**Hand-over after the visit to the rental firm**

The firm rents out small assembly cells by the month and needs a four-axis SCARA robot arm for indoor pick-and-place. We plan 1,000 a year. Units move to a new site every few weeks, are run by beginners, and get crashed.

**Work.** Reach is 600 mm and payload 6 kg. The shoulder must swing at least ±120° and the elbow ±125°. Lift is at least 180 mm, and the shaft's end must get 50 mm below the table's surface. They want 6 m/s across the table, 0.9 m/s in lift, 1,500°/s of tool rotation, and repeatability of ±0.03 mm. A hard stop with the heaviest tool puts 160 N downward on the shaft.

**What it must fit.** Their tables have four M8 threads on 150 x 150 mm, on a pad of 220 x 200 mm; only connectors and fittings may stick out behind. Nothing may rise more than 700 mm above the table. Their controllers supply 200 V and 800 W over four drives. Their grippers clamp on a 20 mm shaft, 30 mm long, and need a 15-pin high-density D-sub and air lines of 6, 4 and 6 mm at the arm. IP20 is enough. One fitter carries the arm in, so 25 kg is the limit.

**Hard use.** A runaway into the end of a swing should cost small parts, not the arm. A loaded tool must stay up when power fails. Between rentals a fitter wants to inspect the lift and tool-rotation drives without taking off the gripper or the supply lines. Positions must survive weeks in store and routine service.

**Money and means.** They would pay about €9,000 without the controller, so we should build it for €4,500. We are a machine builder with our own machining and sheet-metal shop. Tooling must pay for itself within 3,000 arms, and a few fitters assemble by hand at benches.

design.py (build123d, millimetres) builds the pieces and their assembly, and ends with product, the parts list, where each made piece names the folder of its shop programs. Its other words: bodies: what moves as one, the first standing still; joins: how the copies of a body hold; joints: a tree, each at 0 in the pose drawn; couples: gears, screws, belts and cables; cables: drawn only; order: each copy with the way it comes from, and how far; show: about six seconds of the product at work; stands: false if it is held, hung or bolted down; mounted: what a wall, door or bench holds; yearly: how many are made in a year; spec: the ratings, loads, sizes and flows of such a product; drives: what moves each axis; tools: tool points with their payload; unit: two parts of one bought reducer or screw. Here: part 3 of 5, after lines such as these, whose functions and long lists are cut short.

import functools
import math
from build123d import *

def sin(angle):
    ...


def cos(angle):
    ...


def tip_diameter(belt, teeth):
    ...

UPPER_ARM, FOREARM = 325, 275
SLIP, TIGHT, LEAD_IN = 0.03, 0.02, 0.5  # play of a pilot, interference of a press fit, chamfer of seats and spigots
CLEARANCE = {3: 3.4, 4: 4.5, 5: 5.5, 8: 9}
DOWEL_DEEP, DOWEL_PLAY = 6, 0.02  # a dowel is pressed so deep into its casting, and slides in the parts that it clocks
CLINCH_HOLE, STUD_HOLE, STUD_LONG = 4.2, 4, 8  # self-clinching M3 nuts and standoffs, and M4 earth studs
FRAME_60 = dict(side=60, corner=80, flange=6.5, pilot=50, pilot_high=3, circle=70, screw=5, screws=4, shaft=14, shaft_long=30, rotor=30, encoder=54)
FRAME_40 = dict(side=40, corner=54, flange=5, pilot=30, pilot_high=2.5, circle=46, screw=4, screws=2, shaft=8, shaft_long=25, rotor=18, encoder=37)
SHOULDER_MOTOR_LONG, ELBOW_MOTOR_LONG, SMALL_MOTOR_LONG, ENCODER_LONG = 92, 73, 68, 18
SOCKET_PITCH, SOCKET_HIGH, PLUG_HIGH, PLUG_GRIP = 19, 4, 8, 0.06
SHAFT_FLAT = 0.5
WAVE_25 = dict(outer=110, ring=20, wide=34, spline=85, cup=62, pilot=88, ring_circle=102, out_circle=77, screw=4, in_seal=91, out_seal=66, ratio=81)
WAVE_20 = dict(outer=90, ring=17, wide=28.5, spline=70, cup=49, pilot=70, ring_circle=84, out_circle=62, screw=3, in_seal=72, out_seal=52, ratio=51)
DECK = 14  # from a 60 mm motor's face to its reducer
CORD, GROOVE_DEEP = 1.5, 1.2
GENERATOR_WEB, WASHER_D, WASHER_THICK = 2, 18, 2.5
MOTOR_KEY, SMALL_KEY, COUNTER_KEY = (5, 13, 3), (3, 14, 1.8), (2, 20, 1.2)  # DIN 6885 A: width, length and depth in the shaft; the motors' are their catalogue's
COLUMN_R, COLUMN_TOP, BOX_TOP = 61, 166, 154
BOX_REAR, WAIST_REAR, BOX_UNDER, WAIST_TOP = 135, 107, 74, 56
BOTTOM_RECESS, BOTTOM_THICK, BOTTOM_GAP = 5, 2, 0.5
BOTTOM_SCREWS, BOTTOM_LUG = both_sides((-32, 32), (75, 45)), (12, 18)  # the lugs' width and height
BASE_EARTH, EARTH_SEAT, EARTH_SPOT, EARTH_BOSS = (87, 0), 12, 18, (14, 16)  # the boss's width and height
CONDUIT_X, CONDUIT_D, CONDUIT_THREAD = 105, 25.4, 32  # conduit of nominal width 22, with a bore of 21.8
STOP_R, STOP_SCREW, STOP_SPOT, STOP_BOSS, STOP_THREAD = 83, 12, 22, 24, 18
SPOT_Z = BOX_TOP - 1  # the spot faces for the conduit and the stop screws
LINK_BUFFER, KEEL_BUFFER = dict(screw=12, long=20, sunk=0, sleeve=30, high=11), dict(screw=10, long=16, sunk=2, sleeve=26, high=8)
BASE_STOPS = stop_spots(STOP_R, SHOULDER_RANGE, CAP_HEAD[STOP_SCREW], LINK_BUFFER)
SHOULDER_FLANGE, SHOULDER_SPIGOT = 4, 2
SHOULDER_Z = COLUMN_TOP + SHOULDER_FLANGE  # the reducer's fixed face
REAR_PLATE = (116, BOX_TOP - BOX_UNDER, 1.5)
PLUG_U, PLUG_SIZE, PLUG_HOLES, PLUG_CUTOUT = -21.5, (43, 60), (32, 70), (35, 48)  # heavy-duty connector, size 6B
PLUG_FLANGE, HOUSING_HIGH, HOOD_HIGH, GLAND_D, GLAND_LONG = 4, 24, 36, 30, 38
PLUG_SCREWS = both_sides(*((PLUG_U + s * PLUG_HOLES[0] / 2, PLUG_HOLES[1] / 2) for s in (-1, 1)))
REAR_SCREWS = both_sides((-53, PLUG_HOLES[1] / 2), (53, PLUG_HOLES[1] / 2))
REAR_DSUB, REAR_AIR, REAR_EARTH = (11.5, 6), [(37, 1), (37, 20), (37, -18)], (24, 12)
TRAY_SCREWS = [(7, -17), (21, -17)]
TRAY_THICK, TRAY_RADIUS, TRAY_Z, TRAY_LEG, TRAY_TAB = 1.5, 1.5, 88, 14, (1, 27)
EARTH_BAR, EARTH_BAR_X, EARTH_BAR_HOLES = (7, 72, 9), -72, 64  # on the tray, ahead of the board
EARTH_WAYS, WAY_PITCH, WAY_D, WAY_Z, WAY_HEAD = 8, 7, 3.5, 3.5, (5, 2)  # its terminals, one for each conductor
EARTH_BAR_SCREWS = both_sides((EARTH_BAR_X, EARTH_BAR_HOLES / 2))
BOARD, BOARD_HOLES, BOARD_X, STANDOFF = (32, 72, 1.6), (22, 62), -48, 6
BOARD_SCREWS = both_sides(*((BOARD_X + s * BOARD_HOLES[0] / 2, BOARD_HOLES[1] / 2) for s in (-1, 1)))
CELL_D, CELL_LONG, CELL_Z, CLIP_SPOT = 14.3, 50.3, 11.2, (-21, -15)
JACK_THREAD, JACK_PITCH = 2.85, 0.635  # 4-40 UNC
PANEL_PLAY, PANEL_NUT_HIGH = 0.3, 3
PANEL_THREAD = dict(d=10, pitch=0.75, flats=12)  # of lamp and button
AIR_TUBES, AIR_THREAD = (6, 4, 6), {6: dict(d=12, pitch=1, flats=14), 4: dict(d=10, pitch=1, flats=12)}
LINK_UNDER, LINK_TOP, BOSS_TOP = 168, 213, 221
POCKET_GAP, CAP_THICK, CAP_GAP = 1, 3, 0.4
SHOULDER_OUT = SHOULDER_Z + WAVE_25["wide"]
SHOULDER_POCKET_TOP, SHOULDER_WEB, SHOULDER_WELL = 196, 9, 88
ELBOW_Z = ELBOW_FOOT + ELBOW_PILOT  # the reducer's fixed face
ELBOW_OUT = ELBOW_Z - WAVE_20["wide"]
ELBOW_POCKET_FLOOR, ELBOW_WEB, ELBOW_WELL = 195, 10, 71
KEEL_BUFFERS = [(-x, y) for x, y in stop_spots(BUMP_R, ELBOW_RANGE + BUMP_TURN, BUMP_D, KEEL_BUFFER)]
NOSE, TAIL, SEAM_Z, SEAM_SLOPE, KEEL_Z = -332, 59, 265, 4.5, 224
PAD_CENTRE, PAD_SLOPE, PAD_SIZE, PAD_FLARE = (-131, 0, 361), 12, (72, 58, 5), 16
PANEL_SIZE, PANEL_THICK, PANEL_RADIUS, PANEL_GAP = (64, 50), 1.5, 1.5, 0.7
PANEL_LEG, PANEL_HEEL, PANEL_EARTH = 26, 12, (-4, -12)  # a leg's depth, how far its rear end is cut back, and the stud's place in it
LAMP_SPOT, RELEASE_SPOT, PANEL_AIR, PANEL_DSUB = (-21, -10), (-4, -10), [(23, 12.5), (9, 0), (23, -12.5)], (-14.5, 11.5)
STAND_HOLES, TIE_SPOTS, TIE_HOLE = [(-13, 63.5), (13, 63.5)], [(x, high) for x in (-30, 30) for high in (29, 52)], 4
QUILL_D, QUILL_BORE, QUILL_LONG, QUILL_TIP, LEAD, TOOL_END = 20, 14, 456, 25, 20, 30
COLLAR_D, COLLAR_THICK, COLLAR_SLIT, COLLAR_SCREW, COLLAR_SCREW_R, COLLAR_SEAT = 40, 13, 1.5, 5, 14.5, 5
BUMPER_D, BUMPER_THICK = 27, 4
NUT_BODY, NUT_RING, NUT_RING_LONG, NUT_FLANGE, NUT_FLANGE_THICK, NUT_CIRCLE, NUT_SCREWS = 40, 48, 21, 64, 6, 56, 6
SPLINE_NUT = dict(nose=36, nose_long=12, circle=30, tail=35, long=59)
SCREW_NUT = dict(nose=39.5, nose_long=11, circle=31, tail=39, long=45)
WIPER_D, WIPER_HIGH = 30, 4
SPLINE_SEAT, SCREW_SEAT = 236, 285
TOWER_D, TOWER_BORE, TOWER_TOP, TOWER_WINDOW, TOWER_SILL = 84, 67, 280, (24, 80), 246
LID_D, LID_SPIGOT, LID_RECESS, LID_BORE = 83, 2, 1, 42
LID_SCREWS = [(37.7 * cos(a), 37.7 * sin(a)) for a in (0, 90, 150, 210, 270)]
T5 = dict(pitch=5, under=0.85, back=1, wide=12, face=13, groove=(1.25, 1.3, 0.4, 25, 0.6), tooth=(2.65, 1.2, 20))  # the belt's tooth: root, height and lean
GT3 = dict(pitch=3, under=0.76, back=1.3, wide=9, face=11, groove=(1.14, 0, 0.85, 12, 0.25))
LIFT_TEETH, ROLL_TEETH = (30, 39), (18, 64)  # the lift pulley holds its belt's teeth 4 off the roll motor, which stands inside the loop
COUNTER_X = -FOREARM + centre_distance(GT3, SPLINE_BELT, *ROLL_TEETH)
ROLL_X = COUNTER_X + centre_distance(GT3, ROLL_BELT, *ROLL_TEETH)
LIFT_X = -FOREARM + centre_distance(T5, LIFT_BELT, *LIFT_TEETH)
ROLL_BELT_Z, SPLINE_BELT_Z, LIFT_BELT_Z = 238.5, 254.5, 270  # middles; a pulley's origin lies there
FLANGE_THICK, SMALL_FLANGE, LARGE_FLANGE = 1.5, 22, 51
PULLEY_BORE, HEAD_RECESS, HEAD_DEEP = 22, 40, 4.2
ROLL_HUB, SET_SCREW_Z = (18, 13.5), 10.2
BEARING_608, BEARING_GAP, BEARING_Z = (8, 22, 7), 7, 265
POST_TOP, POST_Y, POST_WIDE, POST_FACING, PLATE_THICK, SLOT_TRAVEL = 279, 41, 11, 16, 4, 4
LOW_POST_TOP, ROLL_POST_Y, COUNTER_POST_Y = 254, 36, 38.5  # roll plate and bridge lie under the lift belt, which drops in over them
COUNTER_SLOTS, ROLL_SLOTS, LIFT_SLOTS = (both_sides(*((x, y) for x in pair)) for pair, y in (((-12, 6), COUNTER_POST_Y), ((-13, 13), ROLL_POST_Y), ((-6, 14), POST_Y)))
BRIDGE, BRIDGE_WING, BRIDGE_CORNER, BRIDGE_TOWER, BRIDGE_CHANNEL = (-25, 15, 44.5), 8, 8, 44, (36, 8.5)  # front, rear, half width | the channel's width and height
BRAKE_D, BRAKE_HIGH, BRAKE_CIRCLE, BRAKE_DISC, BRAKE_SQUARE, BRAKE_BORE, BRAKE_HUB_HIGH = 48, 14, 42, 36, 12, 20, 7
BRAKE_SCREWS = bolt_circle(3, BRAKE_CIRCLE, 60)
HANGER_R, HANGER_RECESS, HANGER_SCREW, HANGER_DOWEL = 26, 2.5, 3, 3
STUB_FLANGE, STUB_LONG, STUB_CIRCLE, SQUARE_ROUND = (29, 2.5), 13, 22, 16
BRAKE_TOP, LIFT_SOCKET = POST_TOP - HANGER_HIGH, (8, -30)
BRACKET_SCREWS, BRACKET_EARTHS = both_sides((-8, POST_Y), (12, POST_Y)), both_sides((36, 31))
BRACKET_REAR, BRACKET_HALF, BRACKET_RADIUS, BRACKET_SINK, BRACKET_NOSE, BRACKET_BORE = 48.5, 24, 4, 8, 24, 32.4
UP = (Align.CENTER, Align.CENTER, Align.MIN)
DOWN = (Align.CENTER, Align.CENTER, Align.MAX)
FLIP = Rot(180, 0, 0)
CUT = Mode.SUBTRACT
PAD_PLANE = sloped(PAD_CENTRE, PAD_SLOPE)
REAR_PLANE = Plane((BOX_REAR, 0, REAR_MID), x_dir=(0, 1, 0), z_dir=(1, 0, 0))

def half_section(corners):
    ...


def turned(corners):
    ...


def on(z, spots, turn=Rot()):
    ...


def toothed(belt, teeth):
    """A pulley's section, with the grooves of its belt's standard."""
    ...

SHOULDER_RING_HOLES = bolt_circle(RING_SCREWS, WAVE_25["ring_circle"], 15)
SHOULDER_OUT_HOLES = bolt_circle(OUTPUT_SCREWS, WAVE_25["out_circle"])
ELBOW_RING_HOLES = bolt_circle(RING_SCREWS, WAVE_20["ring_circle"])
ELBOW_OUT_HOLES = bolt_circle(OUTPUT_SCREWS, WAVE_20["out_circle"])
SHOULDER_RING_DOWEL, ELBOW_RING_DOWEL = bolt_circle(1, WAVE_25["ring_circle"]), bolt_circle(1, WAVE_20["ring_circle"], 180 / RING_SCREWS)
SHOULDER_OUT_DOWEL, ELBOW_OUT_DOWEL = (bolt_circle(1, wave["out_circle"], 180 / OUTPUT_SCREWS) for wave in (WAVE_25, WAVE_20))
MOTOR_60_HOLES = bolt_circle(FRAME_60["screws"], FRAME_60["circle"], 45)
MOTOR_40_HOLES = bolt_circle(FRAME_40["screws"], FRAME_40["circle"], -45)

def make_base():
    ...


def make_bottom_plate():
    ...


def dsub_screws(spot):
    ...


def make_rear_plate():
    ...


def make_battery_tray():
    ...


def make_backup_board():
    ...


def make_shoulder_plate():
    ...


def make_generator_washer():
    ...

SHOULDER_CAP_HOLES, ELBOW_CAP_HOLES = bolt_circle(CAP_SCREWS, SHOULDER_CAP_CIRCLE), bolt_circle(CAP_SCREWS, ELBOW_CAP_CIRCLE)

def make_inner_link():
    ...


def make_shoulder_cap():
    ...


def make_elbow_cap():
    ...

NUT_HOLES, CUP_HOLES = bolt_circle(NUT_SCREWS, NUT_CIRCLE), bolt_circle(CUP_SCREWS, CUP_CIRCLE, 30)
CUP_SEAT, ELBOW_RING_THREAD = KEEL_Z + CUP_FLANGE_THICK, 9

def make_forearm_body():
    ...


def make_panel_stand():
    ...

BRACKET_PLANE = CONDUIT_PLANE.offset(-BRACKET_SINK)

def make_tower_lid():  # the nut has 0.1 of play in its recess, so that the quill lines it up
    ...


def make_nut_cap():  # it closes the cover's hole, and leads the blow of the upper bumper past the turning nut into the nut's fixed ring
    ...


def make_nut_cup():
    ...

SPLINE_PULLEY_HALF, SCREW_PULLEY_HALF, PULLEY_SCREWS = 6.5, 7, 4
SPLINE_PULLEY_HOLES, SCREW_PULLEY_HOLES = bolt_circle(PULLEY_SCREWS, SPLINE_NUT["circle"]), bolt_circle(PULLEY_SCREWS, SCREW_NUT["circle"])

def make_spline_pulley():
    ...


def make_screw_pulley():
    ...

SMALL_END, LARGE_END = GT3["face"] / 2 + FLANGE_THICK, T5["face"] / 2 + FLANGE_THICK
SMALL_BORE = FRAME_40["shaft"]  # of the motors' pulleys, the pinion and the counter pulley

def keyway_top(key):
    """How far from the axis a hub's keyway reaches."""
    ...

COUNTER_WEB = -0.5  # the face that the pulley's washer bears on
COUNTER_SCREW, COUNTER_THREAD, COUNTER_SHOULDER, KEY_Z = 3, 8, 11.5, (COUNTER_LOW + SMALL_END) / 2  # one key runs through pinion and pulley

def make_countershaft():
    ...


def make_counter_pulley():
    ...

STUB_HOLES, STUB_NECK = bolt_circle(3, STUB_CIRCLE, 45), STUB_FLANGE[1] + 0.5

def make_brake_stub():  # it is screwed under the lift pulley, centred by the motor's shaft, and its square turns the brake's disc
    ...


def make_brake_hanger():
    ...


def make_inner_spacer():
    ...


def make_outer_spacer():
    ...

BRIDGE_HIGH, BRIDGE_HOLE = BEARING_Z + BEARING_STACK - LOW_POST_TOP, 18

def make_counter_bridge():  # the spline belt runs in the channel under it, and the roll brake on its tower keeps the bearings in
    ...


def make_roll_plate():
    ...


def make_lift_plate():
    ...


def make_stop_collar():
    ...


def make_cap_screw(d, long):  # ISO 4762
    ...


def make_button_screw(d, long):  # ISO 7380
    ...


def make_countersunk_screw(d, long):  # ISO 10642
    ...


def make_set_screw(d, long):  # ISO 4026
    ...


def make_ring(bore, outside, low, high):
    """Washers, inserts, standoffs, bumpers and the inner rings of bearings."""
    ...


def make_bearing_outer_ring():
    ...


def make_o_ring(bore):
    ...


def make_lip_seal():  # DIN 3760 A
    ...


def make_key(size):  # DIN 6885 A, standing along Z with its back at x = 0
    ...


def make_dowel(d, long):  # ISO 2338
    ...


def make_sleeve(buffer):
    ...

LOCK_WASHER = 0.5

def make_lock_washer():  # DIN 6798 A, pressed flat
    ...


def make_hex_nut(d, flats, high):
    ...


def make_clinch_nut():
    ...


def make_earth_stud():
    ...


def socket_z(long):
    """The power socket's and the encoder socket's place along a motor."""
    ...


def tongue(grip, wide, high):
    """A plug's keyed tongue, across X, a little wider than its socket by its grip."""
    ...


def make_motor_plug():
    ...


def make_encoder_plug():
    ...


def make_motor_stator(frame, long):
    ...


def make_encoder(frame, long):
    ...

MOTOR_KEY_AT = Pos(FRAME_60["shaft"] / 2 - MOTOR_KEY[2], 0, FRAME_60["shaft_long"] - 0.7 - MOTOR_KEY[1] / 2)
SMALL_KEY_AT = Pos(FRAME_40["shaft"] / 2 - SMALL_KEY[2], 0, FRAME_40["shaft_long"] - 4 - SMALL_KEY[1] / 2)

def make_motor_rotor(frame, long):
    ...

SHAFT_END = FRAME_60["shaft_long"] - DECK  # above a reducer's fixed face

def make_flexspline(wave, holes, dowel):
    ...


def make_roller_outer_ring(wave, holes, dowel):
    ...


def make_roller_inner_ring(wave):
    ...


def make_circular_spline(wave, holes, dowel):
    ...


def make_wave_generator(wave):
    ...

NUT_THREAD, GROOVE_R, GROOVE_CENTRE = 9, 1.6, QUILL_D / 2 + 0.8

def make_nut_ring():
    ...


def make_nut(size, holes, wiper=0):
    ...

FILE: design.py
def make_quill():
    """Tool end 20 h7 with a flat and a conical seat; above it a right-hand ball track and three spline tracks, which run out at the top."""
    start = TOOL_END + COLLAR_THICK + BUMPER_THICK + 4
    turns = math.ceil((QUILL_LONG - start) / LEAD)
    with BuildPart(mode=Mode.PRIVATE) as lap:
        with BuildSketch(Plane.XZ):
            with Locations((GROOVE_CENTRE, 0)):
                Circle(GROOVE_R)
        sweep(path=Helix(LEAD, LEAD, GROOVE_CENTRE, mode=Mode.PRIVATE), is_frenet=True)
    with BuildPart() as quill:
        with Locations(Rot(0, 0, 20)):
            add(turned([(QUILL_BORE, 0, LEAD_IN), (QUILL_D, 0, 1), (QUILL_D, QUILL_LONG, LEAD_IN), (QUILL_BORE, QUILL_LONG, LEAD_IN)]))
        with Locations(*((0, 0, start + k * LEAD) for k in range(turns))):
            add(lap.part, mode=CUT)
        with Locations((0, 0, start - 4)):
            with PolarLocations(GROOVE_CENTRE - 0.3, 3, 60):
                Cylinder(GROOVE_R, QUILL_LONG, align=UP, mode=CUT)
        with Locations((0, QUILL_D / 2 - 1, 10)):
            Box(QUILL_D, 2, 10, align=(Align.CENTER, Align.MIN, Align.MIN), mode=CUT)
        with Locations(Location((QUILL_D / 2, 0, 15), (0, -90, 0))):
            Cone(1.5, 0, 1.5, align=UP, mode=CUT)
    return quill.part


def make_brake():
    with BuildPart() as brake:
        revolve(half_section([(BRAKE_BORE, 0), (BRAKE_D - TIGHT, 0, LEAD_IN), (BRAKE_D - TIGHT, -BRAKE_HIGH, LEAD_IN), (BRAKE_BORE, -BRAKE_HIGH), (BRAKE_BORE, -5.05),
                              (BRAKE_DISC + 1, -5.05), (BRAKE_DISC + 1, -1.95), (BRAKE_BORE, -1.95)]), Axis.Z)
        with Locations(*BRAKE_SCREWS):
            Cylinder(CLEARANCE[3] / 2, BRAKE_HIGH, align=DOWN, mode=CUT)
    return brake.part


def make_brake_disc():
    with BuildPart() as disc:
        with BuildSketch(Plane.XY.offset(-2)):
            Circle(BRAKE_DISC / 2)
            Rectangle(BRAKE_SQUARE + 0.05, BRAKE_SQUARE + 0.05, mode=CUT)
        extrude(amount=-3)
    return disc.part


def make_brake_hub():
    bore = BEARING_608[0] + SLIP
    with BuildPart() as hub:
        with BuildSketch(Plane.XY.offset(1)):
            Rectangle(BRAKE_SQUARE, BRAKE_SQUARE)
            Circle(SQUARE_ROUND / 2, mode=Mode.INTERSECT)
        extrude(amount=BRAKE_HUB_HIGH - 1)
        Cylinder(COUNTER_SHOULDER / 2, 1, align=UP)
        with BuildSketch():
            Circle(bore / 2)
            with Locations((bore / 2 - SHAFT_FLAT, 0)):
                Rectangle(2, bore, align=(Align.MIN, Align.CENTER), mode=CUT)
        extrude(amount=BRAKE_HUB_HIGH, mode=CUT)
    return hub.part


SET_SCREW_TURNS, STUB_THREAD = (0, 90), 7  # one set screw bears on the key and one on the shaft


def flanged_pulley(belt, teeth, flange, key, hub=None, set_screws=None):
    """Its hub is (diameter, top), its set screws (diameter, z)."""
    half = belt["face"] / 2
    with BuildPart(mode=Mode.PRIVATE) as pulley:
        add(turned([(0, half), (flange - 4, half), (flange, half + 0.5), (flange, half + FLANGE_THICK), (0, half + FLANGE_THICK)]))
        mirror(about=Plane.XY)
        extrude(toothed(belt, teeth), half, dir=(0, 0, 1), both=True)
        if hub:
            add(turned([(0, half), (hub[0], half), (*hub, 0.3), (0, hub[1])]))
        Cylinder(SMALL_BORE / 2, 2 * flange, mode=CUT)
        Box(keyway_top(key), key[0], 2 * flange, align=(Align.MIN, Align.CENTER, Align.CENTER), mode=CUT)
        for turn in SET_SCREW_TURNS if set_screws else ():
            with Locations(Pos(0, 0, set_screws[1]) * Rot(0, 0, turn) * Rot(0, 90, 0)):
                Cylinder(set_screws[0] / 2, flange, align=UP, mode=CUT)
    return pulley.part


def make_counter_pinion():
    return flanged_pulley(GT3, ROLL_TEETH[0], SMALL_FLANGE, COUNTER_KEY)


def make_roll_pulley():
    return flanged_pulley(GT3, ROLL_TEETH[0], SMALL_FLANGE, SMALL_KEY, ROLL_HUB, (3, SET_SCREW_Z))


def make_lift_pulley():
    with BuildPart() as pulley:
        add(flanged_pulley(T5, LIFT_TEETH[0], LARGE_FLANGE, SMALL_KEY, set_screws=(4, 0)))
        with Locations(*on(-LARGE_END, STUB_HOLES)):
            Cylinder(3 / 2, STUB_THREAD, align=UP, mode=CUT)
    return pulley.part


def make_belt(belt, teeth, span):
    """The belt's back round its large pulley at the origin and its small one at +X; only the lift belt's free runs have their teeth drawn."""
    small, large = (tip_diameter(belt, n) / 2 for n in teeth)
    angle = math.degrees(math.acos((large - small) / span))
    with BuildPart() as band:
        with BuildSketch():
            for grow, mode in ((belt["back"], Mode.ADD), (0, CUT)):
                a, b = ((large + grow) * cos(angle), (large + grow) * sin(angle)), (span + (small + grow) * cos(angle), (small + grow) * sin(angle))
                with BuildLine():
                    ThreePointArc(a, (-large - grow, 0), (a[0], -a[1]))
                    Line((a[0], -a[1]), (b[0], -b[1]))
                    ThreePointArc((b[0], -b[1]), (span + small + grow, 0), b)
                    Line(b, a)
                make_face(mode=mode)
            if "tooth" in belt:
                root, high, lean = belt["tooth"]
                run = span * sin(angle)
                for side in (1, -1):
                    with Locations(Rot(0, 0, side * (angle + 90)) * Pos(-run / 2, -side * large)):
                        with GridLocations(belt["pitch"], 0, int(run / belt["pitch"]) - 4, 1):
                            Trapezoid(root, high, 90 - lean, rotation=90 - side * 90, align=(Align.CENTER, Align.MIN))
        extrude(amount=belt["wide"] / 2, both=True)
    return band.part


# ================================================================ Bought: conduit fittings, connectors and panel parts
FITTING_D, FITTING_NUT, FITTING_LONG, FITTING_THREAD, FITTING_BORE, LOCK_NUT = 42, 28, 93, 8, 23, (36, 4)
CONDUIT_SOCKET, SOCKET_DEEP, SLEEVE_CORE, SLEEVE_FOOT = CONDUIT_D + 0.2, 12, 29, 4
BELL_DEEP, BELL_BEND, BELL_SPIGOT = 22, 80, (38, 3)  # the arm's cap nut is a bell mouth, on which the conduit bends to that radius at the least
SLEEVE_SKIRT, SLEEVE_WALL, SLEEVE_TIP, CUFF_STRETCH = 5, 0.8, 27, 1  # the arm's sleeve rides on the conduit; a thin skirt closes the bell, and its core thins toward the tip
ARM_RIBS, ARM_RIB_D, ARM_RIB = 8, 39, (4, 1.6)  # a rib's thickness at its root and at its rim
BASE_RIBS, BASE_RIB_D = 13, 35
BUNDLE_D, COLLET_D, COLLET_LONG = 17.5, 20, 10  # the leads are taped into a round bundle where each fitting's collet grips them
# What runs through the conduit and fills 43% of its bore: diameter, and place toward the outside of its bow and to the side
LEADS = {"elbow motor": (3.5, -5.4, -3.2), "elbow encoder": (3.5, -3.4, -0.2), "lift motor": (3.5, -0.8, 2.3), "lift encoder": (3.5, 1.7, -0.3), "roll motor": (3.5, -6.5, 2.5),
         "roll encoder": (3.5, -4.3, 5.4), "lift brake": (2, -4.7, -5.9), "roll brake": (2, -2.9, -6.9), "lamp": (2, -1.5, -5.3), "brake release": (2, -0.8, -7.3),
         "earth": (2.5, -7.1, -0.5), "user lines": (4.5, -0.4, 6.4), "air 1": (6, 4.3, 3.8), "air 2": (4, 6.4, -0.9), "air 3": (6, 2.6, -5.1)}


FITTING_LIFT = BRACKET_SINK + 1.5  # the swivel's neck, which lifts the arm's cap nut out of the cover
BASE_FLOOR, ARM_FLOOR = FITTING_NUT - SOCKET_DEEP, FITTING_LIFT + FITTING_NUT - BELL_DEEP - SOCKET_DEEP  # where the conduit ends in each fitting


def conduit_fitting(neck, floor, mouth):
    """M32 x 1.5, with a collet for the leads and a socket for the conduit under its cap nut, whose section ends in mouth. Its shoulder is z = 0."""
    outside = [(CONDUIT_THREAD, -FITTING_THREAD, 1), (CONDUIT_THREAD, 0), (FITTING_D, 0, 1), (FITTING_D, neck + 6, 0.6), (FITTING_D - 5, neck + 6), (FITTING_D - 5, neck + 8), (FITTING_D, neck + 8, 0.6)]
    inside = [(CONDUIT_SOCKET, floor), (COLLET_D, floor), (COLLET_D, floor - COLLET_LONG), (FITTING_BORE, floor - COLLET_LONG - 0.5), (FITTING_BORE, -FITTING_THREAD, LEAD_IN)]
    with BuildPart(mode=Mode.PRIVATE) as fitting:
        revolve(half_section(outside + mouth + inside), Axis.Z)
        with Locations((0, 0, neck + 10)):
            with PolarLocations(FITTING_D / 2 + 1.5, 12):
                Cylinder(2.5, FITTING_NUT - 10, align=UP, mode=CUT)
    return fitting.part


def make_base_conduit_fitting():
    top = FITTING_NUT
    return conduit_fitting(0, BASE_FLOOR, [(FITTING_D, top, 2.5), (SLEEVE_CORE, top), (SLEEVE_CORE, top - SLEEVE_FOOT), (CONDUIT_SOCKET, top - SLEEVE_FOOT)])


def make_arm_conduit_fitting():
    top, (spigot, high) = FITTING_LIFT + FITTING_NUT, BELL_SPIGOT
    with BuildPart() as fitting:
        add(conduit_fitting(FITTING_LIFT, ARM_FLOOR, [(FITTING_D, top - high, LEAD_IN), (spigot, top - high), (spigot, top, LEAD_IN), (CONDUIT_SOCKET, top)]))
        with BuildSketch(Plane.XZ):
            with Locations((0, top - BELL_DEEP)):
                Rectangle(spigot / 2, BELL_DEEP, align=(Align.MIN, Align.MIN))
            with Locations((BELL_BEND, top - BELL_DEEP)):
                Circle(BELL_BEND - CONDUIT_SOCKET / 2, mode=CUT)
        revolve(axis=Axis.Z, mode=CUT)
    return fitting.part


def make_base_bend_sleeve():
    """Soft, and bends with the conduit. Its foot sits in the cap nut, whose top is z = 0."""
    long = FITTING_LONG - FITTING_NUT
    step, section = long / BASE_RIBS, [(CONDUIT_SOCKET, -SLEEVE_FOOT), (SLEEVE_CORE + 0.2, -SLEEVE_FOOT), (SLEEVE_CORE + 0.2, -1)]
    for k in range(1, BASE_RIBS + 1):
        section += [(SLEEVE_CORE, (k - 1) * step), (SLEEVE_CORE, (k - 0.5) * step), (BASE_RIB_D, (k - 0.45) * step), (BASE_RIB_D, k * step)]
    return turned([*section, (CONDUIT_SOCKET, long)])


def make_arm_bend_sleeve():
    """Soft, with pointed ribs. Its cuff is stretched over the cap nut, whose top is z = 0."""
    long, (spigot, high), (root, rim) = FITTING_LONG - FITTING_NUT, BELL_SPIGOT, ARM_RIB
    cuff, step = spigot - CUFF_STRETCH, (long - SLEEVE_SKIRT - root) / (ARM_RIBS - 1)
    section = [(CONDUIT_SOCKET, SLEEVE_SKIRT), (cuff, 0), (cuff, -high), (cuff + 4 * SLEEVE_WALL, -high), (cuff + 4 * SLEEVE_WALL, -1), (cuff + 2 * SLEEVE_WALL, 0.5)]
    for k in range(ARM_RIBS):
        core, z = SLEEVE_CORE + (SLEEVE_TIP - SLEEVE_CORE) * k / (ARM_RIBS - 1), SLEEVE_SKIRT + k * step
        section += [(core, z), (ARM_RIB_D, z + (root - rim) / 2), (ARM_RIB_D, z + (root + rim) / 2), (core, z + root)]
    return turned([*section, (CONDUIT_SOCKET, long)])


LEAD_TONGUE, LEAD_SOCKET, LEAD_PLUG_LONG, TIE_LOOP, TIE_HIGH = (5, 3), (12, 7.5, 6), 6, 7.4, 5.5
PEG_NECK, PEG_STEM, PEG_WING, PEG_SPREAD, PEG_LONG = (3, 2.4), 1, 0.6, 4.8, 6


def peg(sheet):
    """An arrowhead, whose wings spring out behind a sheet that has its face at z = 0."""
    neck, stem, wing, back = PEG_NECK[0] / 2, PEG_STEM / 2, PEG_SPREAD / 2, -sheet - 0.1
    side = [(neck, 0), (neck, 0.5 - sheet), (stem, 0.5 - sheet), (stem, back + 1 - PEG_LONG), (wing - PEG_WING, back), (wing, back), (stem + PEG_WING / 2, back - PEG_LONG)]
    with BuildPart(mode=Mode.PRIVATE) as arrowhead:
        with BuildSketch(Plane.XZ):
            Polygon(*side[::-1], *((-x, z) for x, z in side), align=None)
        extrude(amount=PEG_NECK[1] / 2, both=True)
    return arrowhead.part


def lead_cavity():
    """What takes a two-pole plug that comes from +X."""
    return extrude(tongue(0, *LEAD_TONGUE), 0.5 - SOCKET_HIGH, mode=Mode.PRIVATE)


def make_lead_plug():
    with BuildPart() as plug:
        Box(LEAD_PLUG_LONG, LEAD_SOCKET[1] - 0.5, LEAD_SOCKET[2] - 1, align=(Align.MIN, Align.CENTER, Align.CENTER))
        extrude(tongue(PLUG_GRIP, *LEAD_TONGUE), 1 - SOCKET_HIGH)
    return plug.part


SOCKET_MOUTH = Pos(LEAD_SOCKET[0] / 2, 0, LEAD_SOCKET[2] / 2)


def make_lead_socket(sheet):
    with BuildPart() as socket_:
        Box(*LEAD_SOCKET, align=UP)
        add(peg(sheet))
        with Locations(SOCKET_MOUTH):
            add(lead_cavity(), mode=CUT)
    return socket_.part


def make_cable_tie():
    with BuildPart() as tie:
        with BuildSketch(Plane.YZ):
            with Locations((0, TIE_HIGH)):
                Circle(TIE_LOOP / 2 + 1)
                Circle(TIE_LOOP / 2, mode=CUT)
        extrude(amount=1.25, both=True)
        Box(6, 6, TIE_HIGH - TIE_LOOP / 2, align=UP)
        add(peg(PANEL_THICK))
    return tie.part


INSERT_DEEP, LATCH_PIN, LATCH_BAR = 10, (15, HOUSING_HIGH + 8), (45, 11)
CUBE, CUBE_PROUD, CUBE_SPOTS = (15, 14, 22), 2, [(u, v) for v in (0, 15) for u in (-8, 8)]  # two for power, two for signals; each passes the conduit's hole


def make_contact_cube():
    with BuildPart() as cube:
        Box(CUBE[0] + PLUG_GRIP, *CUBE[1:], align=UP)
    return cube.part

def make_connector_housing():
    with BuildPart() as housing:
        with BuildSketch():
            RectangleRounded(PLUG_SIZE[0], REAR_PLATE[1], 4)
            with GridLocations(*PLUG_HOLES, 2, 2):
                Circle(CLEARANCE[4] / 2, mode=CUT)
        extrude(amount=PLUG_FLANGE)
        with BuildSketch():
            RectangleRounded(*PLUG_SIZE, 4)
        extrude(amount=HOUSING_HIGH)
        with BuildSketch(Plane.XY.offset(-INSERT_DEEP)):
            RectangleRounded(PLUG_CUTOUT[0] - 1, PLUG_CUTOUT[1] - 2, 2)
        extrude(amount=INSERT_DEEP + HOUSING_HIGH + 8)
        with Locations(*on(-INSERT_DEEP - CUBE_PROUD, CUBE_SPOTS)):
            Box(*CUBE, align=UP, mode=CUT)
    return housing.part


def make_connector_hood():
    with BuildPart() as hood:
        with BuildSketch(Plane.XY.offset(HOUSING_HIGH)):
            RectangleRounded(*PLUG_SIZE, 4)
        extrude(amount=HOOD_HIGH)
        fillet(hood.edges().group_by(Axis.Z)[-1], 3)
        with BuildSketch(Plane.XY.offset(HOUSING_HIGH)):
            RectangleRounded(PLUG_CUTOUT[0] - 1, PLUG_CUTOUT[1] - 2, 2)
        extrude(amount=HOOD_HIGH - 4, mode=CUT)
        with Locations(*((side * PLUG_SIZE[0] / 2, y, LATCH_PIN[1]) for side in (1, -1) for y in (LATCH_PIN[0], -LATCH_PIN[0]))):
            Cylinder(2.5, 6, rotation=(0, 90, 0))
        with Locations((0, 0, HOUSING_HIGH + HOOD_HIGH)):
            add(turned([(16, -1), (GLAND_D - 3, -1), (GLAND_D - 3, 20), (GLAND_D - 1, 20), (GLAND_D - 1, GLAND_LONG, 4), (16, GLAND_LONG)]))
        for z in (0, 20):
            with BuildSketch(Plane.XY.offset(HOUSING_HIGH + HOOD_HIGH + z)):
                RegularPolygon(GLAND_D / 2, 6, major_radius=False)
                Circle(10, mode=CUT)
            extrude(amount=7)
    return hood.part


def make_connector_latch():
    with BuildPart() as latch:
        for side in (1, -1):
            with BuildSketch(Plane.YZ.offset(side * PLUG_SIZE[0] / 2)):
                SlotCenterPoint(((LATCH_PIN[0] + LATCH_BAR[0]) / 2, (LATCH_PIN[1] + LATCH_BAR[1]) / 2), LATCH_BAR, 9)
                with Locations(LATCH_PIN):
                    Circle(2.5, mode=CUT)
            extrude(amount=side * 1.5)
        with Locations((0, *LATCH_BAR)):
            Cylinder(4, PLUG_SIZE[0], rotation=(0, 90, 0))
    return latch.part


DSUB_FLANGE, DSUB_NUT, DSUB_DEEP, DSUB_REAR, JACK_POST = 1, 4, 10, (10.7, 19.3), (4.75, 4.8, 5)  # a post's flats, height and thread


def make_dsub():
    """Its flange lies behind the sheet, whose inner face is z = 0, and has a 4-40 nut at each end."""
    with BuildPart() as dsub:
        with BuildSketch():
            RectangleRounded(12.5, 31, 1.5)
        extrude(amount=-DSUB_FLANGE)
        with Locations(*dsub_screws((0, 0))):
            Cylinder(2.4, DSUB_NUT, align=DOWN)
            Cylinder(JACK_THREAD / 2, DSUB_NUT, align=DOWN, mode=CUT)
        with BuildSketch() as shell:
            Trapezoid(17, 8, 80, rotation=90)
            fillet(shell.vertices(), 2)
        extrude(amount=6)
        with BuildSketch():
            RectangleRounded(*DSUB_REAR, 2.5)
        extrude(amount=-DSUB_DEEP)
        with Locations(*((2 * row, 2.3 * k - 4.6 + 0.6 * (row % 2), 6) for row in (-1, 0, 1) for k in range(5))):
            Box(1, 1, 3, align=DOWN, mode=CUT)
    return dsub.part


def make_jack_post():
    flats, high, long = JACK_POST
    with BuildPart() as jack:
        with BuildSketch():
            RegularPolygon(flats / 2, 6, major_radius=False)
        extrude(amount=high)
        Cylinder(JACK_THREAD / 2, long, align=DOWN)
        with Locations((0, 0, high)):
            Cylinder(JACK_THREAD / 2, high - 0.8, align=DOWN, mode=CUT)
    return jack.part


PANEL_PART_DEEP, ELBOW_DROP, ELBOW_REACH, NIPPLE = 12, 14, 10, 6
PART_SOCKET = Pos(0, 0, -PANEL_PART_DEEP) * Rot(0, 90, 0)  # in the back of lamp and button


def make_lamp():
    with BuildPart() as lamp:
        Cylinder(8, 7, align=UP)
        fillet(lamp.edges().sort_by(Axis.Z)[-1], 3.5)
        Cylinder(PANEL_THREAD["d"] / 2, PANEL_PART_DEEP, align=DOWN)
        with Locations(PART_SOCKET):
            add(lead_cavity(), mode=CUT)
    return lamp.part


def make_release_button():
    d = PANEL_THREAD["d"]
    with BuildPart() as button:
        revolve(half_section([(0, -PANEL_PART_DEEP), (d, -PANEL_PART_DEEP), (d, 0), (12, 0), (12, 2, 0.8), (7.5, 2), (7.5, 4.5, LEAD_IN), (0, 4.5)]), Axis.Z)
        with Locations(PART_SOCKET):
            add(lead_cavity(), mode=CUT)
    return button.part


def make_panel_nut(size):
    return make_hex_nut(size["d"], size["flats"], PANEL_NUT_HIGH)


def make_air_elbow(tube_d):
    """A bulkhead push-in elbow. Its shoulder is z = 0 and its outlet points to +X."""
    d, shoulder, drop = AIR_THREAD[tube_d]["d"], AIR_THREAD[tube_d]["flats"], ELBOW_DROP
    with BuildPart() as elbow:
        revolve(half_section([(0, -drop - d / 2), (d, -drop - d / 2, 1), (d, -3), (shoulder, -3), (shoulder, 0), (d, 0), (d, NIPPLE), (tube_d + 2, NIPPLE),
                              (tube_d + 2, NIPPLE + 1), (d - 1, NIPPLE + 1), (d - 1, NIPPLE + 2), (tube_d, NIPPLE + 2), (tube_d, -drop - 1), (0, -drop - 1)]), Axis.Z)
        with Locations(Location((0, 0, -drop), (0, 90, 0))):
            Cylinder(tube_d / 2 + 1.5, ELBOW_REACH, align=UP)
            Cylinder(tube_d / 2 - 0.5, ELBOW_REACH, align=UP, mode=CUT)
        Cylinder(tube_d / 2 - 0.2, drop, align=DOWN, mode=CUT)
    return elbow.part


def make_cell():
    return turned([(0, 0), (CELL_D, 0, 0.4), (CELL_D, CELL_LONG - 1.2, 0.4), (5.1, CELL_LONG - 1.2), (5.1, CELL_LONG), (0, CELL_LONG)])


CLIP_FLOOR, LUG_THICK = 2, 0.8


def make_cell_clip():
    with BuildPart() as clip:
        with BuildSketch(Plane.XZ):
            Rectangle(CELL_D + 2.4, CELL_Z + 4, align=(Align.CENTER, Align.MIN))
            with Locations((0, CELL_Z)):
                Circle(CELL_D / 2, mode=CUT)
                Rectangle(7, CELL_Z - CLIP_FLOOR, align=(Align.CENTER, Align.MAX), mode=CUT)
        extrude(amount=6, both=True)
        Cylinder(CLEARANCE[3] / 2, CLIP_FLOOR, align=UP, mode=CUT)
    return clip.part


def make_earth_bar():
    wide, _, high = EARTH_BAR
    with BuildPart() as bar:
        Box(*EARTH_BAR, align=UP)
        with GridLocations(0, EARTH_BAR_HOLES, 1, 2):
            Cylinder(CLEARANCE[3] / 2, high, align=UP, mode=CUT)
        with GridLocations(0, WAY_PITCH, 1, EARTH_WAYS):
            with Locations((0, 0, WAY_Z)):
                Cylinder(WAY_D / 2, wide, rotation=(0, 90, 0), mode=CUT)
            with Locations((0, 0, high)):
                Cylinder(WAY_HEAD[0] / 2, WAY_HEAD[1], align=UP)
            with Locations((0, 0, high + WAY_HEAD[1])):
                Box(WAY_HEAD[0], 0.8, 1, align=DOWN, mode=CUT)
    return bar.part


def make_earth_lug():
    with BuildPart() as lug:
        with BuildSketch():
            Circle(4)
            Rectangle(10, 4, align=(Align.MIN, Align.CENTER))
            Circle(4.3 / 2, mode=CUT)
        extrude(amount=LUG_THICK)
        with Locations((5, 0, 0)):
            Box(5, 4, 4, align=(Align.MIN, Align.CENTER, Align.MIN))
    return lug.part


# ================================================================ Places
FORE, QUILL = Pos(-UPPER_ARM, 0, 0), Pos(-UPPER_ARM - FOREARM, 0, 0)
SHOULDER_WAVE, ELBOW_WAVE = Pos(0, 0, SHOULDER_Z), FORE * Pos(0, 0, ELBOW_Z) * FLIP
SHOULDER_SHAFT, ELBOW_SHAFT = SHOULDER_WAVE * Pos(0, 0, -DECK), ELBOW_WAVE * Pos(0, 0, -DECK)
SHOULDER_MOTOR, ELBOW_MOTOR = SHOULDER_SHAFT * Rot(0, 0, -90), ELBOW_SHAFT * Rot(0, 0, 180)
COUNTER, ROLL, LIFT = FORE * Pos(COUNTER_X, 0, 0), FORE * Pos(ROLL_X, 0, 0), FORE * Pos(LIFT_X, 0, 0)
ROLL_FACE, LIFT_FACE = LOW_POST_TOP + PLATE_THICK, POST_TOP + PLATE_THICK
ROLL_SHAFT, LIFT_MOTOR = ROLL * Pos(0, 0, ROLL_FACE) * FLIP, LIFT * Pos(0, 0, LIFT_FACE) * FLIP
ROLL_MOTOR = ROLL_SHAFT * Rot(0, 0, 180)
MOTOR_PLUGS = [place * Pos(frame["side"] / 2 + SOCKET_HIGH, 0, z) for place, frame, long in (
    (SHOULDER_MOTOR, FRAME_60, SHOULDER_MOTOR_LONG), (ELBOW_MOTOR, FRAME_60, ELBOW_MOTOR_LONG), (LIFT_MOTOR, FRAME_40, SMALL_MOTOR_LONG), (ROLL_MOTOR, FRAME_40, SMALL_MOTOR_LONG)) for z in socket_z(long)]  # power and encoder by turns
SPLINE_NUT_AT, SCREW_NUT_AT = QUILL * Pos(0, 0, SPLINE_SEAT + NUT_FLANGE_THICK) * FLIP, QUILL * Pos(0, 0, SCREW_SEAT)
COLLAR_Z = (QUILL_TIP + TOOL_END, QUILL_TIP + QUILL_LONG - COLLAR_THICK)
COLLARS = [QUILL * Pos(0, 0, z) * Rot(0, 0, 180) for z in COLLAR_Z]
BUMPER_Z = (COLLAR_Z[0] + COLLAR_THICK, COLLAR_Z[1] - BUMPER_THICK)
REAR_IN, REAR_OUT, TRAY = REAR_PLANE.location, REAR_PLANE.offset(REAR_PLATE[2]).location, Pos(BOX_REAR, 0, TRAY_Z)
CONNECTOR, EARTH_BAR_AT = REAR_OUT * Pos(PLUG_U, 0, 0), TRAY * Pos(EARTH_BAR_X, 0, TRAY_THICK)
PANEL_IN, PANEL_OUT = FORE * PAD_PLANE.location, FORE * PAD_PLANE.offset(PANEL_THICK).location
PANEL_SIDES = [Plane((PAD_CENTRE[0] - UPPER_ARM, side * PANEL_SIZE[1] / 2, POST_TOP), x_dir=(-side, 0, 0), z_dir=(0, side, 0)) for side in (1, -1)]
STANDS = [side.location for side in PANEL_SIDES]
TIES = [stand * Pos(*TIE_SPOTS[k]) * FLIP for stand, k in ((STANDS[0], 0), (STANDS[0], 1), (STANDS[1], 2), (STANDS[1], 3))]  # behind the roll motor, a low and a high one on each side
LEAD_SOCKETS = [LIFT * Pos(*LIFT_SOCKET, LIFT_FACE) * Rot(0, 0, 180), STANDS[1] * Pos(*TIE_SPOTS[0]) * FLIP]  # of the lift brake and the roll brake
LEAD_PLUGS = [*(place * SOCKET_MOUTH for place in LEAD_SOCKETS), *(PANEL_OUT * Pos(*spot) * PART_SOCKET for spot in (LAMP_SPOT, RELEASE_SPOT))]
ELBOWS = [face * Pos(*spot) * Rot(0, 0, turn) for face, spots, turns in ((PANEL_IN, PANEL_AIR, (45, 0, -45)), (REAR_IN, REAR_AIR, (180, 180, 150))) for spot, turn in zip(spots, turns)]
AIR_NUTS = [face * Pos(*spot) for face, spots in ((PANEL_OUT, PANEL_AIR), (REAR_OUT, REAR_AIR)) for spot in spots]  # like the elbows, for 6, 4 and 6 mm at each end
DSUBS = [PANEL_IN * Pos(*PANEL_DSUB) * Rot(0, 0, 90), REAR_IN * Pos(*REAR_DSUB)]
BASE_FITTING, ARM_FITTING = Pos(CONDUIT_X, 0, SPOT_Z), FORE * BRACKET_PLANE.location
LUGS = [REAR_IN * Pos(*REAR_EARTH) * FLIP * Rot(0, 0, 90), PANEL_IN * Location((PANEL_EARTH[0], PANEL_THICK - PANEL_SIZE[1] / 2, PANEL_EARTH[1]), (-90, 0, 0)) * Rot(0, 0, 62),
        Pos(*BASE_EARTH, EARTH_SEAT) * Rot(0, 180, 0),
        *(FORE * Pos(*spot, POST_TOP + PLATE_THICK) * Rot(0, 0, turn) for spot, turn in zip(BRACKET_EARTHS, (-90, 90)))]  # rear plate, user panel, base and two on the forearm
WASHER_M4, BRIDGE_TOP = 0.8, LOW_POST_TOP + BRIDGE_HIGH
SLOT_PLACES = [*(ROLL * p for p in on(ROLL_FACE, ROLL_SLOTS)), *(LIFT * p for p in on(LIFT_FACE, LIFT_SLOTS)), *(FORE * p for p in on(LIFT_FACE, BRACKET_SCREWS))]
# The roll motor's screws stand beside the lift belt, and have no washers
ROLL_MOTOR_PLACES, LIFT_MOTOR_PLACES = ([axis * p for p in on(face + FRAME_40["flange"], MOTOR_40_HOLES)] for axis, face in ((ROLL, ROLL_FACE), (LIFT, LIFT_FACE)))
BRIDGE_PLACES, ROLL_BRAKE = [COUNTER * p for p in on(LOW_POST_TOP + BRIDGE_WING, COUNTER_SLOTS)], COUNTER * Pos(0, 0, BRIDGE_TOP)
COUNTER_ENDS = [COUNTER * Pos(0, 0, ROLL_BELT_Z + COUNTER_WEB) * FLIP, ROLL_BRAKE * Pos(0, 0, BRAKE_HUB_HIGH)]
LINK_STOP, KEEL_STOPS = Pos(-STOP_R, 0, LINK_UNDER) * FLIP, [FORE * p for p in on(KEEL_Z + KEEL_BUFFER["sunk"], KEEL_BUFFERS, FLIP)]
BRAKE_STUB_AT = LIFT * Pos(0, 0, LIFT_BELT_Z - LARGE_END)


def set_screw_places(pulley, long):
    tips = (SMALL_KEY_AT.position.X + SMALL_KEY[0], (SMALL_BORE - TIGHT) / 2)
    return [pulley * Rot(0, 0, turn) * Location((tip + long, 0, 0), (0, 90, 0)) for turn, tip in zip(SET_SCREW_TURNS, tips)]


def flipped(spots):
    return [(x, -y) for x, y in spots]


def lifted(places, high):
    return [place * Pos(0, 0, high) for place in places]


if __name__ == "__main__":
    plug, dsub, washer, lock_washer, collar = make_motor_plug(), make_dsub(), make_ring(4.3, 9, 0, WASHER_M4), make_lock_washer(), make_stop_collar()
    small_stator, small_rotor, small_encoder = (make(FRAME_40, SMALL_MOTOR_LONG) for make in (make_motor_stator, make_motor_rotor, make_encoder))
    nut_ring, key, small_key, generator_washer, elbow_dowel = make_nut_ring(), make_key(MOTOR_KEY), make_key(SMALL_KEY), make_generator_washer(), make_dowel(3, 12)
    clinch_nut, stud, brake, disc, stand, jack_post = make_clinch_nut(), make_earth_stud(), make_brake(), make_brake_disc(), make_panel_stand(), make_jack_post()
    cap_screw, latch, elbow_6, elbow_4, lug, outer_ring = make_countersunk_screw(3, 8), make_connector_latch(), make_air_elbow(6), make_air_elbow(4), make_earth_lug(), make_bearing_outer_ring()
    cube, tie, lead_plug, encoder_plug = make_contact_cube(), make_cable_tie(), make_lead_plug(), make_encoder_plug()
    hanger_dowel, earth_heads = make_dowel(HANGER_DOWEL, DOWEL_DEEP + PLATE_THICK), lifted(LUGS, LUG_THICK + LOCK_WASHER)
    waves = (SHOULDER_WAVE, ELBOW_WAVE)
    assembly = Compound(children=[
        Location() * make_base(),  # Base-1
        Pos(0, 0, BOTTOM_RECESS - BOTTOM_THICK) * make_bottom_plate(),  # Bottom plate-1
        *[p * make_button_screw(4, 10) for p in on(BOTTOM_RECESS - BOTTOM_THICK, BOTTOM_SCREWS, FLIP)],  # Bottom screw
        *[p * make_cap_screw(STOP_SCREW, 20) for p in on(SPOT_Z, BASE_STOPS)],  # Stop screw
        REAR_IN * make_rear_plate(),  # Rear plate-1
        *[REAR_OUT * p * make_button_screw(4, 8) for p in on(0, REAR_SCREWS)],  # Rear screw
        CONNECTOR * make_connector_housing(),  # Connector housing-1
        *[CONNECTOR * p * cube for p in on(-INSERT_DEEP - CUBE_PROUD, CUBE_SPOTS[:2])],  # Power cube
        *[CONNECTOR * p * cube for p in on(-INSERT_DEEP - CUBE_PROUD, CUBE_SPOTS[2:])],  # Signal cube
        CONNECTOR * make_connector_hood(),  # Connector hood-1
        *[CONNECTOR * Rot(0, 0, turn) * latch for turn in (0, 180)],  # Connector latch
        *[REAR_OUT * p * make_cap_screw(4, 12) for p in on(PLUG_FLANGE, PLUG_SCREWS)],  # Connector screw
        TRAY * make_battery_tray(),  # Battery tray-1
        *[REAR_OUT * p * make_button_screw(3, 5) for p in on(0, TRAY_SCREWS)],  # Tray screw
        *[TRAY * p * make_ring(3, CLINCH_HOLE, 0, STANDOFF) for p in on(0, BOARD_SCREWS)],  # Standoff
        TRAY * Pos(BOARD_X, 0, STANDOFF) * make_backup_board(),  # Backup board-1
        *[TRAY * p * make_button_screw(3, 6) for p in on(STANDOFF + BOARD[2], BOARD_SCREWS)],  # Board screw
        TRAY * Pos(*CLIP_SPOT, TRAY_THICK) * make_cell_clip(),  # Cell clip-1
        TRAY * Pos(*CLIP_SPOT, TRAY_THICK + CLIP_FLOOR) * make_button_screw(3, 5),  # Clip screw-1
        *[p * FLIP * clinch_nut for p in (TRAY * Pos(*CLIP_SPOT), *(REAR_IN * q for q in on(-TRAY_THICK, TRAY_SCREWS)))],  # Clinch nut
        *[side * p * FLIP * clinch_nut for side in STANDS for p in on(-PANEL_THICK, STAND_HOLES)],  # Clinch nut
        *[TRAY * p * clinch_nut for p in on(0, EARTH_BAR_SCREWS, FLIP)],  # Clinch nut
        EARTH_BAR_AT * make_earth_bar(),  # Earth bar-1
        *[TRAY * p * make_cap_screw(3, 12) for p in on(TRAY_THICK + EARTH_BAR[2], EARTH_BAR_SCREWS)],  # Earth bar screw
        TRAY * Pos(*CLIP_SPOT, TRAY_THICK + CELL_Z) * Rot(90, 0, 0) * Pos(0, 0, -CELL_LONG / 2) * make_cell(),  # Cell-1
        *[p * lug for p in LUGS],  # Earth lug
        *[p * lock_washer for p in lifted(LUGS, LUG_THICK)],  # Lock washer
        *[p * Pos(0, 0, -sheet) * stud for p, sheet in zip(LUGS, (REAR_PLATE[2], PANEL_THICK))],  # Earth stud
        *[p * make_hex_nut(4, 7, 3.2) for p in earth_heads[:2]],  # Earth nut
        earth_heads[2] * make_button_screw(4, 8),  # Base earth screw-1
        *[p * make_button_screw(4, 6) for p in earth_heads[3:]],  # Bracket earth screw
        BASE_FITTING * make_base_conduit_fitting(),  # Base conduit fitting-1
        BASE_FITTING * Pos(0, 0, FITTING_NUT) * make_base_bend_sleeve(),  # Base bend sleeve-1
        *[p * make_ring(BUNDLE_D, COLLET_D + 0.4, -COLLET_LONG, 0) for p in (BASE_FITTING * Pos(0, 0, BASE_FLOOR), ARM_FITTING * Pos(0, 0, ARM_FLOOR))],  # Harness wrap
        Pos(*SHOULDER_RING_DOWEL[0], COLUMN_TOP - DOWEL_DEEP) * make_dowel(4, 20),  # Base dowel-1
        SHOULDER_WAVE * make_shoulder_plate(),  # Shoulder plate-1
        SHOULDER_MOTOR * make_motor_stator(FRAME_60, SHOULDER_MOTOR_LONG),  # Shoulder stator-1
        SHOULDER_MOTOR * make_encoder(FRAME_60, SHOULDER_MOTOR_LONG),  # Shoulder encoder-1
        SHOULDER_SHAFT * make_motor_rotor(FRAME_60, SHOULDER_MOTOR_LONG),  # Shoulder rotor-1
        ELBOW_MOTOR * make_motor_stator(FRAME_60, ELBOW_MOTOR_LONG),  # Elbow stator-1
        ELBOW_MOTOR * make_encoder(FRAME_60, ELBOW_MOTOR_LONG),  # Elbow encoder-1
        ELBOW_SHAFT * make_motor_rotor(FRAME_60, ELBOW_MOTOR_LONG),  # Elbow rotor-1
        *[m * p * make_cap_screw(5, 14) for m in (SHOULDER_SHAFT, ELBOW_SHAFT) for p in on(-FRAME_60["flange"], MOTOR_60_HOLES, FLIP)],  # Motor screw
        *[p * plug for p in MOTOR_PLUGS[::2]],  # Motor plug
        *[p * encoder_plug for p in MOTOR_PLUGS[1::2]],  # Encoder plug
        SHOULDER_WAVE * Pos(0, 0, SHOULDER_SPIGOT) * make_lip_seal(),  # Lip seal-1
        ELBOW_SHAFT * Pos(0, 0, GROOVE_DEEP / 2) * make_o_ring(FRAME_60["pilot"]),  # Motor O-ring-1
        *[m * MOTOR_KEY_AT * key for m in (SHOULDER_SHAFT, ELBOW_SHAFT)],  # Motor key
        *[p * generator_washer for p in lifted(waves, SHAFT_END + GENERATOR_WEB)],  # Generator washer
        *[p * make_cap_screw(5, 14) for p in lifted(waves, SHAFT_END + GENERATOR_WEB + WASHER_THICK)],  # Generator screw
        SHOULDER_WAVE * make_flexspline(WAVE_25, SHOULDER_RING_HOLES, SHOULDER_RING_DOWEL),  # Shoulder flexspline-1
        SHOULDER_WAVE * make_roller_outer_ring(WAVE_25, SHOULDER_RING_HOLES, SHOULDER_RING_DOWEL),  # Shoulder bearing outer ring-1
        SHOULDER_WAVE * make_roller_inner_ring(WAVE_25),  # Shoulder bearing inner ring-1
        SHOULDER_WAVE * make_circular_spline(WAVE_25, SHOULDER_OUT_HOLES, SHOULDER_OUT_DOWEL),  # Shoulder circular spline-1
        SHOULDER_WAVE * make_wave_generator(WAVE_25),  # Shoulder wave generator-1
        SHOULDER_WAVE * Pos(0, 0, GROOVE_DEEP / 2) * make_o_ring(WAVE_25["in_seal"]),  # Shoulder input O-ring-1
        Pos(0, 0, SHOULDER_OUT - GROOVE_DEEP / 2) * make_o_ring(WAVE_25["out_seal"]),  # Shoulder output O-ring-1
        *[SHOULDER_WAVE * p * make_cap_screw(4, 30) for p in on(WAVE_25["ring"], SHOULDER_RING_HOLES)],  # Shoulder ring screw
        *[p * make_cap_screw(4, 16) for p in on(SHOULDER_OUT + SHOULDER_WEB, SHOULDER_OUT_HOLES)],  # Shoulder output screw
        Location() * make_inner_link(),  # Inner link-1
        Pos(0, 0, BOSS_TOP - CAP_THICK) * make_shoulder_cap(),  # Shoulder cap-1
        FORE * Pos(0, 0, LINK_UNDER + CAP_THICK) * FLIP * make_elbow_cap(),  # Elbow cap-1
        *[p * cap_screw for p in on(BOSS_TOP, SHOULDER_CAP_HOLES) + [FORE * q for q in on(LINK_UNDER, ELBOW_CAP_HOLES, FLIP)]],  # Cap screw
        Pos(*SHOULDER_OUT_DOWEL[0], SHOULDER_OUT - DOWEL_DEEP) * make_dowel(4, 12),  # Shoulder dowel-1
        *[FORE * Pos(*spots[0], z - DOWEL_DEEP) * elbow_dowel for spots, z in ((ELBOW_OUT_DOWEL, ELBOW_OUT), (ELBOW_RING_DOWEL, ELBOW_Z))],  # Elbow dowel
        LINK_STOP * make_cap_screw(LINK_BUFFER["screw"], LINK_BUFFER["long"]),  # Link buffer screw-1
        LINK_STOP * make_sleeve(LINK_BUFFER),  # Link buffer-1
        *[p * make_cap_screw(KEEL_BUFFER["screw"], KEEL_BUFFER["long"]) for p in KEEL_STOPS],  # Keel buffer screw
        *[p * make_sleeve(KEEL_BUFFER) for p in KEEL_STOPS],  # Keel buffer
        ELBOW_WAVE * make_flexspline(WAVE_20, ELBOW_RING_HOLES, flipped(ELBOW_RING_DOWEL)),  # Elbow flexspline-1
        ELBOW_WAVE * make_roller_outer_ring(WAVE_20, ELBOW_RING_HOLES, flipped(ELBOW_RING_DOWEL)),  # Elbow bearing outer ring-1
        ELBOW_WAVE * make_roller_inner_ring(WAVE_20),  # Elbow bearing inner ring-1
        ELBOW_WAVE * make_circular_spline(WAVE_20, ELBOW_OUT_HOLES, flipped(ELBOW_OUT_DOWEL)),  # Elbow circular spline-1
        ELBOW_WAVE * make_wave_generator(WAVE_20),  # Elbow wave generator-1
        ELBOW_WAVE * Pos(0, 0, GROOVE_DEEP / 2) * make_o_ring(WAVE_20["in_seal"]),  # Elbow input O-ring-1
        FORE * Pos(0, 0, ELBOW_OUT + GROOVE_DEEP / 2) * make_o_ring(WAVE_20["out_seal"]),  # Elbow output O-ring-1
        *[ELBOW_WAVE * p * make_cap_screw(3, 25) for p in on(WAVE_20["ring"], ELBOW_RING_HOLES)],  # Elbow ring screw
        *[ELBOW_WAVE * p * make_cap_screw(3, 16) for p in on(WAVE_20["wide"] + ELBOW_WEB, ELBOW_OUT_HOLES)],  # Elbow output screw
        FORE * make_forearm_body(),  # Forearm body-1
        QUILL * Pos(0, 0, QUILL_TIP) * make_quill(),  # Quill-1
        *[p * collar for p in COLLARS],  # Stop collar
        *[p * Location((COLLAR_SCREW_R, COLLAR_SEAT, COLLAR_THICK / 2), (-90, 0, 0)) * make_cap_screw(COLLAR_SCREW, 16) for p in COLLARS],  # Collar screw
        *[QUILL * Pos(0, 0, z) * make_ring(QUILL_D - 0.4, BUMPER_D, 0, BUMPER_THICK) for z in BUMPER_Z],  # Bumper
        *[p * nut_ring for p in (SPLINE_NUT_AT, SCREW_NUT_AT)],  # Nut ring
        SPLINE_NUT_AT * make_nut(SPLINE_NUT, SPLINE_PULLEY_HOLES),  # Spline nut-1
        SCREW_NUT_AT * make_nut(SCREW_NUT, SCREW_PULLEY_HOLES, WIPER_HIGH),  # Screw nut-1
        SCREW_NUT_AT * Pos(0, 0, NUT_RING_LONG) * make_nut_cap(),  # Nut cap-1
        *[QUILL * p * make_cap_screw(4, 12) for z in (SPLINE_SEAT, SCREW_SEAT) for p in on(z + NUT_FLANGE_THICK, NUT_HOLES)],  # Nut flange screw
        QUILL * Pos(0, 0, SPLINE_BELT_Z) * make_spline_pulley(),  # Spline pulley-1
        *[QUILL * p * make_cap_screw(4, 10) for p in on(SPLINE_BELT_Z + SPLINE_PULLEY_HALF - HEAD_DEEP, SPLINE_PULLEY_HOLES)],  # Spline pulley screw
        QUILL * Pos(0, 0, LIFT_BELT_Z) * FLIP * make_screw_pulley(),  # Screw pulley-1
        *[QUILL * p * make_cap_screw(4, 12) for p in on(LIFT_BELT_Z - SCREW_PULLEY_HALF + HEAD_DEEP, SCREW_PULLEY_HOLES, FLIP)],  # Screw pulley screw
        QUILL * Pos(0, 0, TOWER_TOP) * make_tower_lid(),  # Tower lid-1
        *[QUILL * p * make_cap_screw(4, 12) for p in on(SCREW_SEAT + LID_RECESS, LID_SCREWS)],  # Lid screw
        QUILL * Pos(0, 0, CUP_SEAT) * make_nut_cup(),  # Nut cup-1
        *[QUILL * p * make_button_screw(3, 8) for p in on(KEEL_Z, CUP_HOLES, FLIP)],  # Cup screw
        COUNTER * Pos(0, 0, LOW_POST_TOP) * make_counter_bridge(),  # Counter bridge-1
        COUNTER * Pos(0, 0, SPLINE_BELT_Z) * make_countershaft(),  # Countershaft-1
        COUNTER * Pos(0, 0, ROLL_BELT_Z) * make_counter_pulley(),  # Counter pulley-1
        COUNTER * Pos(0, 0, SPLINE_BELT_Z) * make_counter_pinion(),  # Counter pinion-1
        COUNTER * Pos(SMALL_BORE / 2 - COUNTER_KEY[2], 0, SPLINE_BELT_Z + KEY_Z) * make_key(COUNTER_KEY),  # Counter key-1
        *[COUNTER * Pos(0, 0, z) * outer_ring for z in (BEARING_Z, BRIDGE_TOP - BEARING_608[2])],  # Bearing outer ring
        *[COUNTER * Pos(0, 0, z) * make_ring(BEARING_608[0], 12.5, 0, BEARING_608[2]) for z in (BEARING_Z, BRIDGE_TOP - BEARING_608[2])],  # Bearing inner ring

        COUNTER * Pos(0, 0, BEARING_Z + BEARING_608[2]) * make_inner_spacer(),  # Inner spacer-1
        COUNTER * Pos(0, 0, BEARING_Z + BEARING_608[2]) * make_outer_spacer(),  # Outer spacer-1
        *[p * make_ring(3.2, 12, 0, 1) for p in COUNTER_ENDS],  # End washer
        *[p * make_button_screw(COUNTER_SCREW, 8) for p in lifted(COUNTER_ENDS, 1)],  # End screw
        *[p * washer for p in SLOT_PLACES + LIFT_MOTOR_PLACES + BRIDGE_PLACES],  # Washer
        *[p * make_cap_screw(4, 12) for p in lifted(SLOT_PLACES, WASHER_M4)],  # Plate screw
        *[p * make_cap_screw(4, 10) for p in ROLL_MOTOR_PLACES + lifted(LIFT_MOTOR_PLACES, WASHER_M4)],  # Small motor screw
        *[p * make_cap_screw(4, 16) for p in lifted(BRIDGE_PLACES, WASHER_M4)],  # Bridge screw
        ROLL_BRAKE * make_brake_hub(),  # Brake hub-1
        *[ROLL_BRAKE * p * make_cap_screw(3, 20) for p in on(BRAKE_HIGH, BRAKE_SCREWS)],  # Roll brake screw
        *[m * SMALL_KEY_AT * small_key for m in (ROLL_SHAFT, LIFT_MOTOR)],  # Pulley key
        ROLL * Pos(0, 0, LOW_POST_TOP) * make_roll_plate(),  # Roll plate-1
        ROLL_MOTOR * small_stator,  # Roll stator-1
        ROLL_MOTOR * small_encoder,  # Roll encoder-1
        ROLL_SHAFT * small_rotor,  # Roll rotor-1
        ROLL * Pos(0, 0, ROLL_BELT_Z) * make_roll_pulley(),  # Roll pulley-1
        *[p * make_set_screw(3, 4) for p in set_screw_places(ROLL * Pos(0, 0, ROLL_BELT_Z + SET_SCREW_Z), 4)],  # Roll set screw
        LIFT * Pos(0, 0, POST_TOP) * make_lift_plate(),  # Lift plate-1
        LIFT_MOTOR * small_stator,  # Lift stator-1
        LIFT_MOTOR * small_encoder,  # Lift encoder-1
        LIFT_MOTOR * small_rotor,  # Lift rotor-1
        LIFT * Pos(0, 0, LIFT_BELT_Z) * make_lift_pulley(),  # Lift pulley-1
        *[p * make_set_screw(4, 6) for p in set_screw_places(LIFT * Pos(0, 0, LIFT_BELT_Z), 6)],  # Lift set screw
        BRAKE_STUB_AT * make_brake_stub(),  # Brake stub-1
        *[BRAKE_STUB_AT * p * make_button_screw(3, 8) for p in on(-STUB_FLANGE[1], STUB_HOLES, FLIP)],  # Stub screw
        LIFT * Pos(0, 0, BRAKE_TOP) * make_brake_hanger(),  # Brake hanger-1
